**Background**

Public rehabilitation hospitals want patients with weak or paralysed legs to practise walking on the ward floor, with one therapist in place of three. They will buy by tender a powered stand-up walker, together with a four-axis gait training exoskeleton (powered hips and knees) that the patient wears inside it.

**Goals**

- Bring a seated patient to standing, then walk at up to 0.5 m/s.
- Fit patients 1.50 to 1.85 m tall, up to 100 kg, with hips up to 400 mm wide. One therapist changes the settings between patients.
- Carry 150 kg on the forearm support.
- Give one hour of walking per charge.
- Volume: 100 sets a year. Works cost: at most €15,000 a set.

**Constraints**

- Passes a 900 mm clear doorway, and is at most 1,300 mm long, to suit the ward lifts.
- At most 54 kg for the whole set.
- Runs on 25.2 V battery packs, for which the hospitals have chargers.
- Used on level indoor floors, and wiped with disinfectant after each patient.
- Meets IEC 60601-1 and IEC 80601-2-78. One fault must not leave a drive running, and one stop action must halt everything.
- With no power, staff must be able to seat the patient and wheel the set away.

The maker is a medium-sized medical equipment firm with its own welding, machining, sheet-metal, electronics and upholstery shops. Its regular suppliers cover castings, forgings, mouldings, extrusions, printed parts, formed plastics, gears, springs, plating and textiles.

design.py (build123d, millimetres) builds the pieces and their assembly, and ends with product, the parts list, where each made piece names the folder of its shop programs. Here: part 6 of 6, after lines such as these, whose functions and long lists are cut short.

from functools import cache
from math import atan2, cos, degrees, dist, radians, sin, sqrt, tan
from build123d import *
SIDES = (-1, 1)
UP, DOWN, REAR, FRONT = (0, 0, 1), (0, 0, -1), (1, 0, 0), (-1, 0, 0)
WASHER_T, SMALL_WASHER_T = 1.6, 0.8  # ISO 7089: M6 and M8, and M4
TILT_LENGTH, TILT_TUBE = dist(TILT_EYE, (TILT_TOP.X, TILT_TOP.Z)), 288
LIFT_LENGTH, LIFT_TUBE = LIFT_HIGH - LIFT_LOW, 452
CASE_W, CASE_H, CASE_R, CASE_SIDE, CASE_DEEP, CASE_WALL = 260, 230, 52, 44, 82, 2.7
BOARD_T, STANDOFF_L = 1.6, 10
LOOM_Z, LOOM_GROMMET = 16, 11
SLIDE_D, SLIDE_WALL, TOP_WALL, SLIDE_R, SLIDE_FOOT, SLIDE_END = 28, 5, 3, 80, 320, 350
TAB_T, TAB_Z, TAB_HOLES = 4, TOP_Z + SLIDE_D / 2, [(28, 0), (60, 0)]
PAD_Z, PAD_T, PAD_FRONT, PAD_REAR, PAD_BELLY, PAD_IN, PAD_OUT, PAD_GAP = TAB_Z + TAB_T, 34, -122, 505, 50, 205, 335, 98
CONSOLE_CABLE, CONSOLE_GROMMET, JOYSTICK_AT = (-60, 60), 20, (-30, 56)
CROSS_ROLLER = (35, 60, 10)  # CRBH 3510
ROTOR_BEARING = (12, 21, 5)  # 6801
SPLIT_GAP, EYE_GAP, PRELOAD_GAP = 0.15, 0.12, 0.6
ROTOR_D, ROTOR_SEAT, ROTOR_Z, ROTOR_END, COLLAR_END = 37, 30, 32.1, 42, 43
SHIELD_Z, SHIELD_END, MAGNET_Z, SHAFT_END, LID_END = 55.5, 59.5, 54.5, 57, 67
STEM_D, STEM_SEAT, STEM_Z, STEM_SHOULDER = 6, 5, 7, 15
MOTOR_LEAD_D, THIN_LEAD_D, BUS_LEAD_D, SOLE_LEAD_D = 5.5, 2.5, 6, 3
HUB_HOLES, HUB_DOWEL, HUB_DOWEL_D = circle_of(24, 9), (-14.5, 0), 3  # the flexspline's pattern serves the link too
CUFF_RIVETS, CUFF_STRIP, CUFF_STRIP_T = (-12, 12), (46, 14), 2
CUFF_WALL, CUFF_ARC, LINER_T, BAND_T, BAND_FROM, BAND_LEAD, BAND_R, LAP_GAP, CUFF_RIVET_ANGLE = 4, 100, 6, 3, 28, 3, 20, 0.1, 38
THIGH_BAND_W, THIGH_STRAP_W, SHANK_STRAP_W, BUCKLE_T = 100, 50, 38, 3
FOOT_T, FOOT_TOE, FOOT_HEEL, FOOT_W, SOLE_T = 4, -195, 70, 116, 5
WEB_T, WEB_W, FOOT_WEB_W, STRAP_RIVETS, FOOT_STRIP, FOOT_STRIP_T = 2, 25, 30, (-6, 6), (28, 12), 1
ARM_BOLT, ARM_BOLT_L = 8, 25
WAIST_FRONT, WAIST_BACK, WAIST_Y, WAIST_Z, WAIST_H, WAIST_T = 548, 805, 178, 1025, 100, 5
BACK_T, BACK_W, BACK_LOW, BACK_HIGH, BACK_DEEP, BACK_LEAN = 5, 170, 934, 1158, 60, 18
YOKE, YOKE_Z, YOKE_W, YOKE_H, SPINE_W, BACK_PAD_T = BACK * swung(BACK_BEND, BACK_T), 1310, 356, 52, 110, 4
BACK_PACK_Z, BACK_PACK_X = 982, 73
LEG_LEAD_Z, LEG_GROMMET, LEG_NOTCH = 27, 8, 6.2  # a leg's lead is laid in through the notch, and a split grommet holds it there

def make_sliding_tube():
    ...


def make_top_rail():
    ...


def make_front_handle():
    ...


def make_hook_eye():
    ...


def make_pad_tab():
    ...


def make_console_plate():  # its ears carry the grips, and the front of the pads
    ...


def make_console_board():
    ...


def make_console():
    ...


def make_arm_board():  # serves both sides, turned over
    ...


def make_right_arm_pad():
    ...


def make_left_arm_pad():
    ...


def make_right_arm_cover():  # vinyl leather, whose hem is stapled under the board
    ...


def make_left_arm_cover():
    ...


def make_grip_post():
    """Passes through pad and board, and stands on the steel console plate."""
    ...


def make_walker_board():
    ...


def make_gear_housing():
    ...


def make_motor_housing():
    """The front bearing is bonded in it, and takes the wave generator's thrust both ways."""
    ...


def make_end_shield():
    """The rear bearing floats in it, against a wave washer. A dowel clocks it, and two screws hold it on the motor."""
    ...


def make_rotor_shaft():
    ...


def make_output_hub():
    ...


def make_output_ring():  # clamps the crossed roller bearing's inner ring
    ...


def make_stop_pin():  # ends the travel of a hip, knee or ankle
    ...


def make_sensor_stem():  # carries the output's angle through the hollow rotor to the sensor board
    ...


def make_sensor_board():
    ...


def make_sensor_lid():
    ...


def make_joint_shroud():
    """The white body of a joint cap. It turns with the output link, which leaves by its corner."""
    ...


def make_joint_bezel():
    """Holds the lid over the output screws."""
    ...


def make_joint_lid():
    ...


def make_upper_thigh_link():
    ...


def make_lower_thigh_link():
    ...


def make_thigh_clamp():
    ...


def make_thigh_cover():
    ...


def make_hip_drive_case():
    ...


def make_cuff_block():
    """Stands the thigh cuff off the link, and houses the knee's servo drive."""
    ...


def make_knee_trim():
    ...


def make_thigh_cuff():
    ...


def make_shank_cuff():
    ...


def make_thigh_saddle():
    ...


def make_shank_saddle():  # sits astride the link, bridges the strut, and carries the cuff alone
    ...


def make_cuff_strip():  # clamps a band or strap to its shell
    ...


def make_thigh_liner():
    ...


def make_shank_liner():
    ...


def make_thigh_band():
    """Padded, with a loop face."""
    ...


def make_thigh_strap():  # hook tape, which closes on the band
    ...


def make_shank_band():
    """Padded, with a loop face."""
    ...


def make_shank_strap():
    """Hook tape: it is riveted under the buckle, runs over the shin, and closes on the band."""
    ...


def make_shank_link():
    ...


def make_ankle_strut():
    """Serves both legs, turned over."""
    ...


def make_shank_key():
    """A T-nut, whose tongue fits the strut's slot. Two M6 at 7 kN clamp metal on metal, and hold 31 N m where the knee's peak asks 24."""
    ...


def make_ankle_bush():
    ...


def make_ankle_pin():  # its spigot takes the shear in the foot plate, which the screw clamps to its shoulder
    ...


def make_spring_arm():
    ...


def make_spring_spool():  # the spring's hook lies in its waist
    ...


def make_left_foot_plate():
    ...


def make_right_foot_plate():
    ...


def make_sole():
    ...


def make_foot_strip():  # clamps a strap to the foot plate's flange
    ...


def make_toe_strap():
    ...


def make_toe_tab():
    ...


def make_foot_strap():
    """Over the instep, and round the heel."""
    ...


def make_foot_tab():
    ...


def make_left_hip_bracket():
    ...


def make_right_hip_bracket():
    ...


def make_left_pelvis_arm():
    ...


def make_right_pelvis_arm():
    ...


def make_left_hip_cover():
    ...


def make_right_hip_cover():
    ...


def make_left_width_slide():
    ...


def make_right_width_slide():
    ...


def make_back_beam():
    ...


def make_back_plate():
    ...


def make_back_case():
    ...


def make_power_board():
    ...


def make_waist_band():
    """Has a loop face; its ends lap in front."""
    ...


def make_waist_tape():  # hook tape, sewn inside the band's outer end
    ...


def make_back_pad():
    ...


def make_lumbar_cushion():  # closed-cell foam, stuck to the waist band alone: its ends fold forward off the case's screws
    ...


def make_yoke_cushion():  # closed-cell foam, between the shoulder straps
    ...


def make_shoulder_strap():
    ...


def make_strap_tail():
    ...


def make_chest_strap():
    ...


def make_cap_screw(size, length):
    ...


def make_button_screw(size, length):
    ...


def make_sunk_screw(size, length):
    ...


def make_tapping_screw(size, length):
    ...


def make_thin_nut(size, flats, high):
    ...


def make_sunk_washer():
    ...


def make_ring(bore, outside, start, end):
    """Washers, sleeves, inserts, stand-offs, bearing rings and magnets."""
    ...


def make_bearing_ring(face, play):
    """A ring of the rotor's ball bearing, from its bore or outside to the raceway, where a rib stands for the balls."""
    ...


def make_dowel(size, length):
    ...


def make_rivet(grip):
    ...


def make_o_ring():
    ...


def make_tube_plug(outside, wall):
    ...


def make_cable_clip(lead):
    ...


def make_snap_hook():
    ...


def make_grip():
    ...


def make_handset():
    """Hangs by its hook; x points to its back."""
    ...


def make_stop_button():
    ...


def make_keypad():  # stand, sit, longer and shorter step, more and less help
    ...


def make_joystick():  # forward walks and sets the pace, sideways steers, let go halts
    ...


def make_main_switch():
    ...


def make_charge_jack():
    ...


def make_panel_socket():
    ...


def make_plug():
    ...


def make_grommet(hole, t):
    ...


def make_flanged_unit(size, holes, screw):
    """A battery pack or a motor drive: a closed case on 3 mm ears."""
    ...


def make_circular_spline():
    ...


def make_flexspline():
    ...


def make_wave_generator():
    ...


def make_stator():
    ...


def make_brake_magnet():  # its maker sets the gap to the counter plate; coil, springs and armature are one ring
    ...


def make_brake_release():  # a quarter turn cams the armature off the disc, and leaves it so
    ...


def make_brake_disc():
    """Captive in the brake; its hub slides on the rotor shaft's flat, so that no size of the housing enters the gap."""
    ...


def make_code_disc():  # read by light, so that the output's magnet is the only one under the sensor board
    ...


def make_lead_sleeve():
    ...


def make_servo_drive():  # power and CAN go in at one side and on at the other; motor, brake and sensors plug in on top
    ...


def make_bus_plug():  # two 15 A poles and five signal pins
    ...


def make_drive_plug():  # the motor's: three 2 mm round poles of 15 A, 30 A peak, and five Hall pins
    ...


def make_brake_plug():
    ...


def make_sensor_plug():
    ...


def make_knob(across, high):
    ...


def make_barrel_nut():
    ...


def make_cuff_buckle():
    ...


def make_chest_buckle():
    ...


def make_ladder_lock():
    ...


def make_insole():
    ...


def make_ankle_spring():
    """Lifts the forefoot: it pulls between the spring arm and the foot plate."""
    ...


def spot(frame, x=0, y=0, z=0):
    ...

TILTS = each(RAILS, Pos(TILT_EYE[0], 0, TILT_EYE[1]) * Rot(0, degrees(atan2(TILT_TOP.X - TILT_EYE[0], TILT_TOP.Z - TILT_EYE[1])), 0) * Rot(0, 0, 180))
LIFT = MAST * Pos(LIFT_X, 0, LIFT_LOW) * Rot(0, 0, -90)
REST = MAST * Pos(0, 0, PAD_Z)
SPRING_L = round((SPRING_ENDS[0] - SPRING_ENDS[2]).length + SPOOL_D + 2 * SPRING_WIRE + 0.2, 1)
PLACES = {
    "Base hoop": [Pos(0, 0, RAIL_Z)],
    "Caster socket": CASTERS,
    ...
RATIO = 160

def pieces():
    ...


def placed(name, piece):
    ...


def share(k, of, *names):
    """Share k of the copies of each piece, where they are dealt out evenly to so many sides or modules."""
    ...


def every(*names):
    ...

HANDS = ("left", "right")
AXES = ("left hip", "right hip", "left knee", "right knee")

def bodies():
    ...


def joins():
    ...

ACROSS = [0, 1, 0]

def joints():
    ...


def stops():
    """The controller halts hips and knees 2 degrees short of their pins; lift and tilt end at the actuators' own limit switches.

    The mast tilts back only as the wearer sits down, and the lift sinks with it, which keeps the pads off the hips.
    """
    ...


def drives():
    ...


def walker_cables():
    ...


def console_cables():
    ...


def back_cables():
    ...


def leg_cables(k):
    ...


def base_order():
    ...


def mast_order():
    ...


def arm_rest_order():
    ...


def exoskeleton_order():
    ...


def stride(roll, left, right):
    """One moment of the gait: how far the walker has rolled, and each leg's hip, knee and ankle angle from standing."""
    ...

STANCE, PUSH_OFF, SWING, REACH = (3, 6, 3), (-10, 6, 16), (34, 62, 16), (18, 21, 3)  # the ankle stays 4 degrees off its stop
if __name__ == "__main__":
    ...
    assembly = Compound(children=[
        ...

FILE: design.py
        *placed("Loom grommet", make_grommet(LOOM_GROMMET, CASE_WALL)),  # Loom grommet
        *placed("Apron screw", make_button_screw(4, 20)),  # Apron screw
        *placed("Walker board", make_walker_board()),  # Walker board
        *placed("Power board", make_power_board()),  # Power board
        *placed("Standoff", make_ring(3, 4.2, 0, STANDOFF_L)),  # Standoff
        *placed("Back standoff", make_ring(3, 4.2, 0, STANDOFF_L)),  # Back standoff
        *placed("Board screw", make_button_screw(3, 8)),  # Board screw
        *placed("Back board screw", make_button_screw(3, 8)),  # Back board screw
        *placed("Main switch", make_main_switch()),  # Main switch
        *placed("Stop button", make_stop_button()),  # Stop button
        *placed("Switch nut", make_thin_nut(16, 19, 3)),  # Switch nut
        *placed("Stop nut", make_thin_nut(16, 19, 3)),  # Stop nut
        *placed("Charge jack", make_charge_jack()),  # Charge jack
        *placed("Jack nut", make_thin_nut(8, 13, 4)),  # Jack nut
        *placed("Panel socket", make_panel_socket()),  # Panel socket
        *placed("Plug", make_plug()),  # Plug
        *placed("Socket nut", make_thin_nut(12, 15, 3)),  # Socket nut
        *placed("Sliding tube", make_sliding_tube()),  # Sliding tube
        *placed("Top rail", make_top_rail()),  # Top rail
        *placed("Front handle", make_front_handle()),  # Front handle
        *placed("Slide plug", make_tube_plug(SLIDE_D, SLIDE_WALL)),  # Slide plug
        *placed("Top plug", make_tube_plug(SLIDE_D, TOP_WALL)),  # Top plug
        *placed("Hook eye", make_hook_eye()),  # Hook eye
        *placed("Snap hook", make_snap_hook()),  # Snap hook
        *placed("Pad tab", make_pad_tab()),  # Pad tab
        *placed("Console plate", make_console_plate()),  # Console plate
        *placed("Console grommet", make_grommet(CONSOLE_GROMMET, TAB_T)),  # Console grommet
        *placed("Console", make_console()),  # Console
        *placed("Console screw", make_tapping_screw(4.2, 13)),  # Console screw
        *placed("Console board", make_console_board()),  # Console board
        *placed("Console standoff", make_ring(3, 4.2, 0, STANDOFF_L)),  # Console standoff
        *placed("Console board screw", make_button_screw(3, 8)),  # Console board screw
        *placed("Keypad", make_keypad()),  # Keypad
        *placed("Joystick", make_joystick()),  # Joystick
        *placed("Joystick nut", make_thin_nut(16, 19, 3)),  # Joystick nut
        *placed("Arm board", make_arm_board()),  # Arm board
        *placed("Left arm pad", make_left_arm_pad()),  # Left arm pad
        *placed("Left arm cover", make_left_arm_cover()),  # Left arm cover
        *placed("Right arm pad", make_right_arm_pad()),  # Right arm pad
        *placed("Right arm cover", make_right_arm_cover()),  # Right arm cover
        *placed("Pad screw", make_tapping_screw(4.2, 13)),  # Pad screw
        *placed("Link clip", make_cable_clip(BUS_LEAD_D)),  # Link clip
        *placed("Grip post", make_grip_post()),  # Grip post
        *placed("Grip", make_grip()),  # Grip
        *placed("Grip washer", make_ring(8.4, 24, 0, 2)),  # Grip washer
        *placed("Grip screw", make_cap_screw(8, 25)),  # Grip screw
        *placed("Handset", make_handset()),  # Handset
        *placed("Gear housing", make_gear_housing()),  # Gear housing
        *placed("Motor housing", make_motor_housing()),  # Motor housing
        *placed("End shield", make_end_shield()),  # End shield
        *placed("Rotor shaft", make_rotor_shaft()),  # Rotor shaft
        *placed("Output hub", make_output_hub()),  # Output hub
        *placed("Output ring", make_output_ring()),  # Output ring
        *placed("Sensor stem", make_sensor_stem()),  # Sensor stem
        *placed("Sensor board", make_sensor_board()),  # Sensor board
        *placed("Sensor lid", make_sensor_lid()),  # Sensor lid
        *placed("Lead sleeve", make_lead_sleeve()),  # Lead sleeve
        *placed("Output bearing outer", make_ring(47.6, CROSS_ROLLER[1], 0, CROSS_ROLLER[2])),  # Output bearing outer
        *placed("Output bearing inner", make_ring(CROSS_ROLLER[0], 47.5, 0, CROSS_ROLLER[2])),  # Output bearing inner
        *placed("Rotor bearing outer", make_bearing_ring(ROTOR_BEARING[1], 0.04)),  # Rotor bearing outer
        *placed("Rotor bearing inner", make_bearing_ring(ROTOR_BEARING[0], 0)),  # Rotor bearing inner
        *placed("Preload washer", make_ring(17, 20.8, MAGNET_Z, MAGNET_Z + PRELOAD_GAP)),  # Preload washer
        *placed("Circular spline", make_circular_spline()),  # Circular spline
        *placed("Flexspline", make_flexspline()),  # Flexspline
        *placed("Wave generator", make_wave_generator()),  # Wave generator
        *placed("Stator", make_stator()),  # Stator
        *placed("Rotor", make_ring(ROTOR_SEAT, ROTOR_D, ROTOR_Z, ROTOR_END)),  # Rotor
        *placed("Brake magnet", make_brake_magnet()),  # Brake magnet
        *placed("Brake disc", make_brake_disc()),  # Brake disc
        *placed("Brake release", make_brake_release()),  # Brake release
        *placed("Code disc", make_code_disc()),  # Code disc
        *placed("Output magnet", make_ring(0, STEM_D, 0, 2.5)),  # Output magnet
        *placed("Housing seal", make_o_ring()),  # Housing seal
        *placed("Housing screw", make_cap_screw(3, 45)),  # Housing screw
        *placed("Shield screw", make_sunk_screw(3, 10)),  # Shield screw
        *placed("Shield dowel", make_dowel(HUB_DOWEL_D, 10)),  # Shield dowel
        *placed("Spline dowel", make_dowel(HUB_DOWEL_D, 16)),  # Spline dowel
        *placed("Flexspline screw", make_cap_screw(4, 10)),  # Flexspline screw
        *placed("Brake screw", make_sunk_screw(3, 10)),  # Brake screw
        *placed("Sensor screw", make_cap_screw(2.5, 6)),  # Sensor screw
        *placed("Lid screw", make_sunk_screw(3, 10)),  # Lid screw
        *placed("Eye screw", make_sunk_screw(4, 12)),  # Eye screw
        *placed("Output screw", make_cap_screw(4, 16)),  # Output screw
        *placed("Output dowel", make_dowel(HUB_DOWEL_D, 12)),  # Output dowel
        *placed("Stop pin", make_stop_pin()),  # Stop pin
        *placed("Joint shroud", make_joint_shroud()),  # Joint shroud
        *placed("Joint bezel", make_joint_bezel()),  # Joint bezel
        *placed("Joint lid", make_joint_lid()),  # Joint lid
        *placed("Shroud screw", make_sunk_screw(3, 12)),  # Shroud screw
        *placed("Bezel screw", make_tapping_screw(2.2, 6.5)),  # Bezel screw
        *placed("Upper thigh link", make_upper_thigh_link()),  # Upper thigh link
        *placed("Lower thigh link", make_lower_thigh_link()),  # Lower thigh link
        *placed("Thigh clamp", make_thigh_clamp()),  # Thigh clamp
        *placed("Thigh screw", make_cap_screw(5, 18)),  # Thigh screw
        *placed("Thigh cover", make_thigh_cover()),  # Thigh cover
        *placed("Thigh cover screw", make_cap_screw(3, 10)),  # Thigh cover screw
        *placed("Servo drive", make_servo_drive()),  # Servo drive
        *placed("Bus plug", make_bus_plug()),  # Bus plug
        *placed("Drive plug", make_drive_plug()),  # Drive plug
        *placed("Brake plug", make_brake_plug()),  # Brake plug
        *placed("Sensor plug", make_sensor_plug()),  # Sensor plug
        *placed("Servo screw", make_cap_screw(3, 10)),  # Servo screw
        *placed("Hip drive case", make_hip_drive_case()),  # Hip drive case
        *placed("Drive case screw", make_cap_screw(3, 10)),  # Drive case screw
        *placed("Cuff block", make_cuff_block()),  # Cuff block
        *placed("Knee trim", make_knee_trim()),  # Knee trim
        *placed("Block insert", make_ring(4, 5, -8, 0)),  # Block insert
        *placed("Block screw", make_cap_screw(4, 20)),  # Block screw
        *placed("Thigh saddle", make_thigh_saddle()),  # Thigh saddle
        *placed("Thigh cuff", make_thigh_cuff()),  # Thigh cuff
        *placed("Thigh cuff insert", make_ring(5, 6, -8, 0)),  # Thigh cuff insert
        *placed("Thigh cuff screw", make_sunk_screw(5, 16)),  # Thigh cuff screw
        *placed("Thigh liner", make_thigh_liner()),  # Thigh liner
        *placed("Thigh band", make_thigh_band()),  # Thigh band
        *placed("Thigh rivet", make_rivet(CUFF_STRIP_T + BAND_T + CUFF_WALL)),  # Thigh rivet
        *placed("Thigh strap", make_thigh_strap()),  # Thigh strap
        *placed("Strap rivet", make_rivet(CUFF_STRIP_T + WEB_T + CUFF_WALL)),  # Strap rivet
        *placed("Cuff strip", make_cuff_strip()),  # Cuff strip
        *placed("Shank link", make_shank_link()),  # Shank link
        *placed("Ankle strut", make_ankle_strut()),  # Ankle strut
        *placed("Shank key", make_shank_key()),  # Shank key
        *placed("Lead clip", make_cable_clip(SOLE_LEAD_D)),  # Lead clip
        *placed("Shank saddle", make_shank_saddle()),  # Shank saddle
        *placed("Shank cuff", make_shank_cuff()),  # Shank cuff
        *placed("Saddle insert", make_ring(4, 5, -8, 0)),  # Saddle insert
        *placed("Shank cuff screw", make_sunk_screw(4, 12)),  # Shank cuff screw
        *placed("Barrel nut", make_barrel_nut()),  # Barrel nut
        *placed("Shank screw", make_sunk_screw(6, 20)),  # Shank screw
        *placed("Saddle screw", make_button_screw(5, 25)),  # Saddle screw
        *placed("Shank liner", make_shank_liner()),  # Shank liner
        *placed("Shank band", make_shank_band()),  # Shank band
        *placed("Shank rivet", make_rivet(CUFF_STRIP_T + BAND_T + CUFF_WALL)),  # Shank rivet

        *placed("Shank strap", make_shank_strap()),  # Shank strap
        *placed("Cuff buckle", make_cuff_buckle()),  # Cuff buckle
        *placed("Buckle rivet", make_rivet(BUCKLE_T + BAND_T + CUFF_WALL)),  # Buckle rivet
        *placed("Ankle bush", make_ankle_bush()),  # Ankle bush
        *placed("Ankle pin", make_ankle_pin()),  # Ankle pin
        *placed("Ankle washer", make_sunk_washer()),  # Ankle washer
        *placed("Ankle screw", make_sunk_screw(6, 20)),  # Ankle screw
        *placed("Spring arm", make_spring_arm()),  # Spring arm
        *placed("Spring arm screw", make_button_screw(4, 10)),  # Spring arm screw
        *placed("Spring spool", make_spring_spool()),  # Spring spool
        *placed("Spool screw", make_button_screw(3, 8)),  # Spool screw
        *placed("Ankle spring", make_ankle_spring()),  # Ankle spring
        *placed("Left foot plate", make_left_foot_plate()),  # Left foot plate
        *placed("Right foot plate", make_right_foot_plate()),  # Right foot plate
        *placed("Sole", make_sole()),  # Sole
        *placed("Insole", make_insole()),  # Insole
        *placed("Toe strap", make_toe_strap()),  # Toe strap
        *placed("Toe tab", make_toe_tab()),  # Toe tab
        *placed("Foot strap", make_foot_strap()),  # Foot strap
        *placed("Foot tab", make_foot_tab()),  # Foot tab
        *placed("Foot rivet", make_rivet(FOOT_T + WEB_T + FOOT_STRIP_T)),  # Foot rivet
        *placed("Foot strip", make_foot_strip()),  # Foot strip
        *placed("Left hip bracket", make_left_hip_bracket()),  # Left hip bracket
        *placed("Right hip bracket", make_right_hip_bracket()),  # Right hip bracket
        *placed("Left pelvis arm", make_left_pelvis_arm()),  # Left pelvis arm
        *placed("Right pelvis arm", make_right_pelvis_arm()),  # Right pelvis arm
        *placed("Splay pivot screw", make_cap_screw(6, 40)),  # Splay pivot screw
        *placed("Splay lock screw", make_cap_screw(6, 40)),  # Splay lock screw
        *placed("Splay washer", make_ring(6.4, 14, 0, 3)),  # Splay washer
        *placed("Cable clip", make_cable_clip(BUS_LEAD_D)),  # Cable clip
        *placed("Left hip cover", make_left_hip_cover()),  # Left hip cover
        *placed("Right hip cover", make_right_hip_cover()),  # Right hip cover
        *placed("Cover knob", make_knob(26, 8)),  # Cover knob
        *placed("Cover stud", make_knob(18, 5)),  # Cover stud
        *placed("Left width slide", make_left_width_slide()),  # Left width slide
        *placed("Right width slide", make_right_width_slide()),  # Right width slide
        *placed("Arm bolt", make_button_screw(ARM_BOLT, ARM_BOLT_L)),  # Arm bolt
        *placed("Back beam", make_back_beam()),  # Back beam
        *placed("Width washer", make_ring(6.4, 12, 0, WASHER_T)),  # Width washer
        *placed("Width screw", make_cap_screw(6, 20)),  # Width screw
        *placed("Beam screw", make_sunk_screw(4, 12)),  # Beam screw
        *placed("Back plate", make_back_plate()),  # Back plate
        *placed("Back case", make_back_case()),  # Back case
        *placed("Back case screw", make_tapping_screw(4.2, 16)),  # Back case screw
        *placed("Link socket", make_panel_socket()),  # Link socket
        *placed("Link plug", make_plug()),  # Link plug
        *placed("Link nut", make_thin_nut(12, 15, 3)),  # Link nut
        *placed("Leg grommet", make_grommet(LEG_GROMMET, CASE_WALL)),  # Leg grommet
        *placed("Back battery", make_flanged_unit((132, 68, 40), [(s * BACK_PACK_X, 0) for s in SIDES], 4)),  # Back battery
        *placed("Back battery screw", make_button_screw(4, 8)),  # Back battery screw
        *placed("Waist band", make_waist_band()),  # Waist band
        *placed("Waist tape", make_waist_tape()),  # Waist tape
        *placed("Waist washer", make_ring(4.3, 16, 0, 1)),  # Waist washer
        *placed("Waist rivet", make_rivet(BACK_T + WAIST_T + 1)),  # Waist rivet
        *placed("Back pad", make_back_pad()),  # Back pad
        *placed("Yoke washer", make_ring(4.3, 16, 0, 1)),  # Yoke washer
        *placed("Yoke rivet", make_rivet(BACK_T + BACK_PAD_T + 1)),  # Yoke rivet
        *placed("Lumbar cushion", make_lumbar_cushion()),  # Lumbar cushion
        *placed("Yoke cushion", make_yoke_cushion()),  # Yoke cushion
        *placed("Shoulder strap", make_shoulder_strap()),  # Shoulder strap
        *placed("Strap tail", make_strap_tail()),  # Strap tail
        *placed("Ladder lock", make_ladder_lock()),  # Ladder lock
        *placed("Chest strap", make_chest_strap()),  # Chest strap
        *placed("Chest buckle", make_chest_buckle()),  # Chest buckle
    ])

    product = {
        "name": "Wheeled walking rehabilitation exoskeleton",
        "yearly": 100,
        "pieces": pieces(),
        "bodies": bodies(),
        "joins": joins(),
        "joints": joints(),
        "stops": stops(),
        "loops": [{"between": [f"{hand} tilt rod", "mast"], "at": spot(tilt, z=TILT_LENGTH), "axis": ACROSS} for hand, tilt in zip(HANDS, TILTS)]
        + [{"between": ["lift rod", "arm rest"], "at": spot(LIFT, z=LIFT_LENGTH), "axis": ACROSS}],
        "couples": [{"follows": f"{axis} rotor", "drive": axis, "ratio": RATIO, "between": share(m, 4, "Wave generator", "Flexspline"), "unit": True}
                    for m, axis in enumerate(AXES)],
        "springs": [{"copy": f"Ankle spring-{k + 1}", "from": [f"{hand} lower shank", spot(at)], "to": [f"{hand} foot", spot(at, z=SPRING_L)]}
                    for k, (hand, at) in enumerate(zip(HANDS, PLACES["Ankle spring"]))],
        "drives": drives(),
        "tools": [{"on": "Top rail-1", "at": spot(REST, 200, 0, PAD_T), "payload_kg": 150}],
        "rolls": {"along": FRONT, "wheels": [[f"{hand} {wheel}", f"{tyre}-{k + 1}"] for k, hand in enumerate(HANDS)
                                             for wheel, tyre in (("wheel", "Rear tyre"), ("caster wheel", "Caster tyre"))]},
        # Walker, 25.2 V 10 Ah pack, through its main switch and the board's 15 A fuse:
        #   5 V 0.5 A logic rail from the board's regulator: controller, CAN, the handset on its pale cord (lift and tilt), and by the black
        #     lead the console board, which puts joystick (walk, pace, steer) and keypad (stand, sit, step, help) on CAN, and beeps before a move;
        #   drive rail behind relays K1 and K8 in series:
        #     lift and two tilt actuators, 4 A each with their Hall pulses, from reversing relays by the keyed plugs under the right case;
        #     each has a 5 A fuse and a shunt, at whose 4.5 A the controller lets its relays go;
        #     in those plugs poles 1 to 3 are motor and 5 V, 4 is Hall and 8 ground, and the handset's keys lie on 4 to 7, so a swap with it does no harm;
        #     wheel controller, 10 A, by one power and CAN lead; phases, Hall sensors and brake reach each hub motor in one loom.
        #     The wheels only creep (2.5 A) while the actuators run, which keeps the sum under the fuse.
        # Exoskeleton, 25.2 V 5.7 Ah pack, through its main switch and the power board's 15 A fuse:
        #   5 V 0.5 A logic rail: gait controller and CAN;
        #   drive rail behind relays K1 and K8 in series:
        #     by a 10 A fuse and one lead (2 x 1 and 5 x 0.14 mm2) to each hip's servo drive, and on to the knee's; the controller allows a leg 7 A;
        #     from each drive a motor lead (3 x 1 mm2 and five Hall wires, for 10 A at rated torque and 18 A at the peak), a brake lead, and a lead
        #     to the joint's sensor board (output angle, rotor encoder, thermistor), each with a plug of its own shape;
        #     the gait pauses when a housing reaches 41 C;
        #   25.2 V auxiliary rail with a 1 A fuse a leg, in the same lead: the drives' logic, and the insole, whose lead (4 x 0.14 mm2) and plug
        #     have this rail, ground and CAN alone.
        # Stop: each half has two channels, A for K1's coil and B for K8's, each with a 0.5 A fuse and a contact of its own in both buttons.
        # The link lead from console to back case carries all four, with ground and CAN between their outward and their return poles.
        # Either button, or a pulled link, cuts all eight drives twice, and also drops both safe-torque-off inputs of every servo drive:
        # the brakes of hips, knees and wheels close, and the actuators lock themselves. Channel A precharges the drive rail through 150 ohm.
        # Each controller reads both channels and the point between the relays, and won't start if the channels differ or a contact has welded.
        # To use one half alone, a bridging plug takes the link's place.
        # With no power: a wing knob on each hip and knee frees its brake, a lever at each wheel lets the walker be pushed, and a lever on each
        # actuator lowers the arm rest and the mast, so that staff can seat the wearer or wheel the set away.
        "cables": walker_cables() + console_cables() + back_cables() + leg_cables(0) + leg_cables(1),
        "order": base_order() + mast_order() + arm_rest_order() + exoskeleton_order(),
        "show": [{"move": {"lift": 80, "tilt": -4}, "seconds": 1.2}, {"move": {"lift": 0, "tilt": 0}, "seconds": 1.2},
                 stride(155, PUSH_OFF, REACH), stride(245, SWING, STANCE), stride(400, REACH, PUSH_OFF),
                 stride(490, STANCE, SWING), stride(645, PUSH_OFF, REACH), stride(735, SWING, STANCE)],
        "carries": [{"on": every("Left arm cover", "Right arm cover"), "newtons": 1500}],
        "spec": {"grams": 54000, "volts": 25.2},
    }
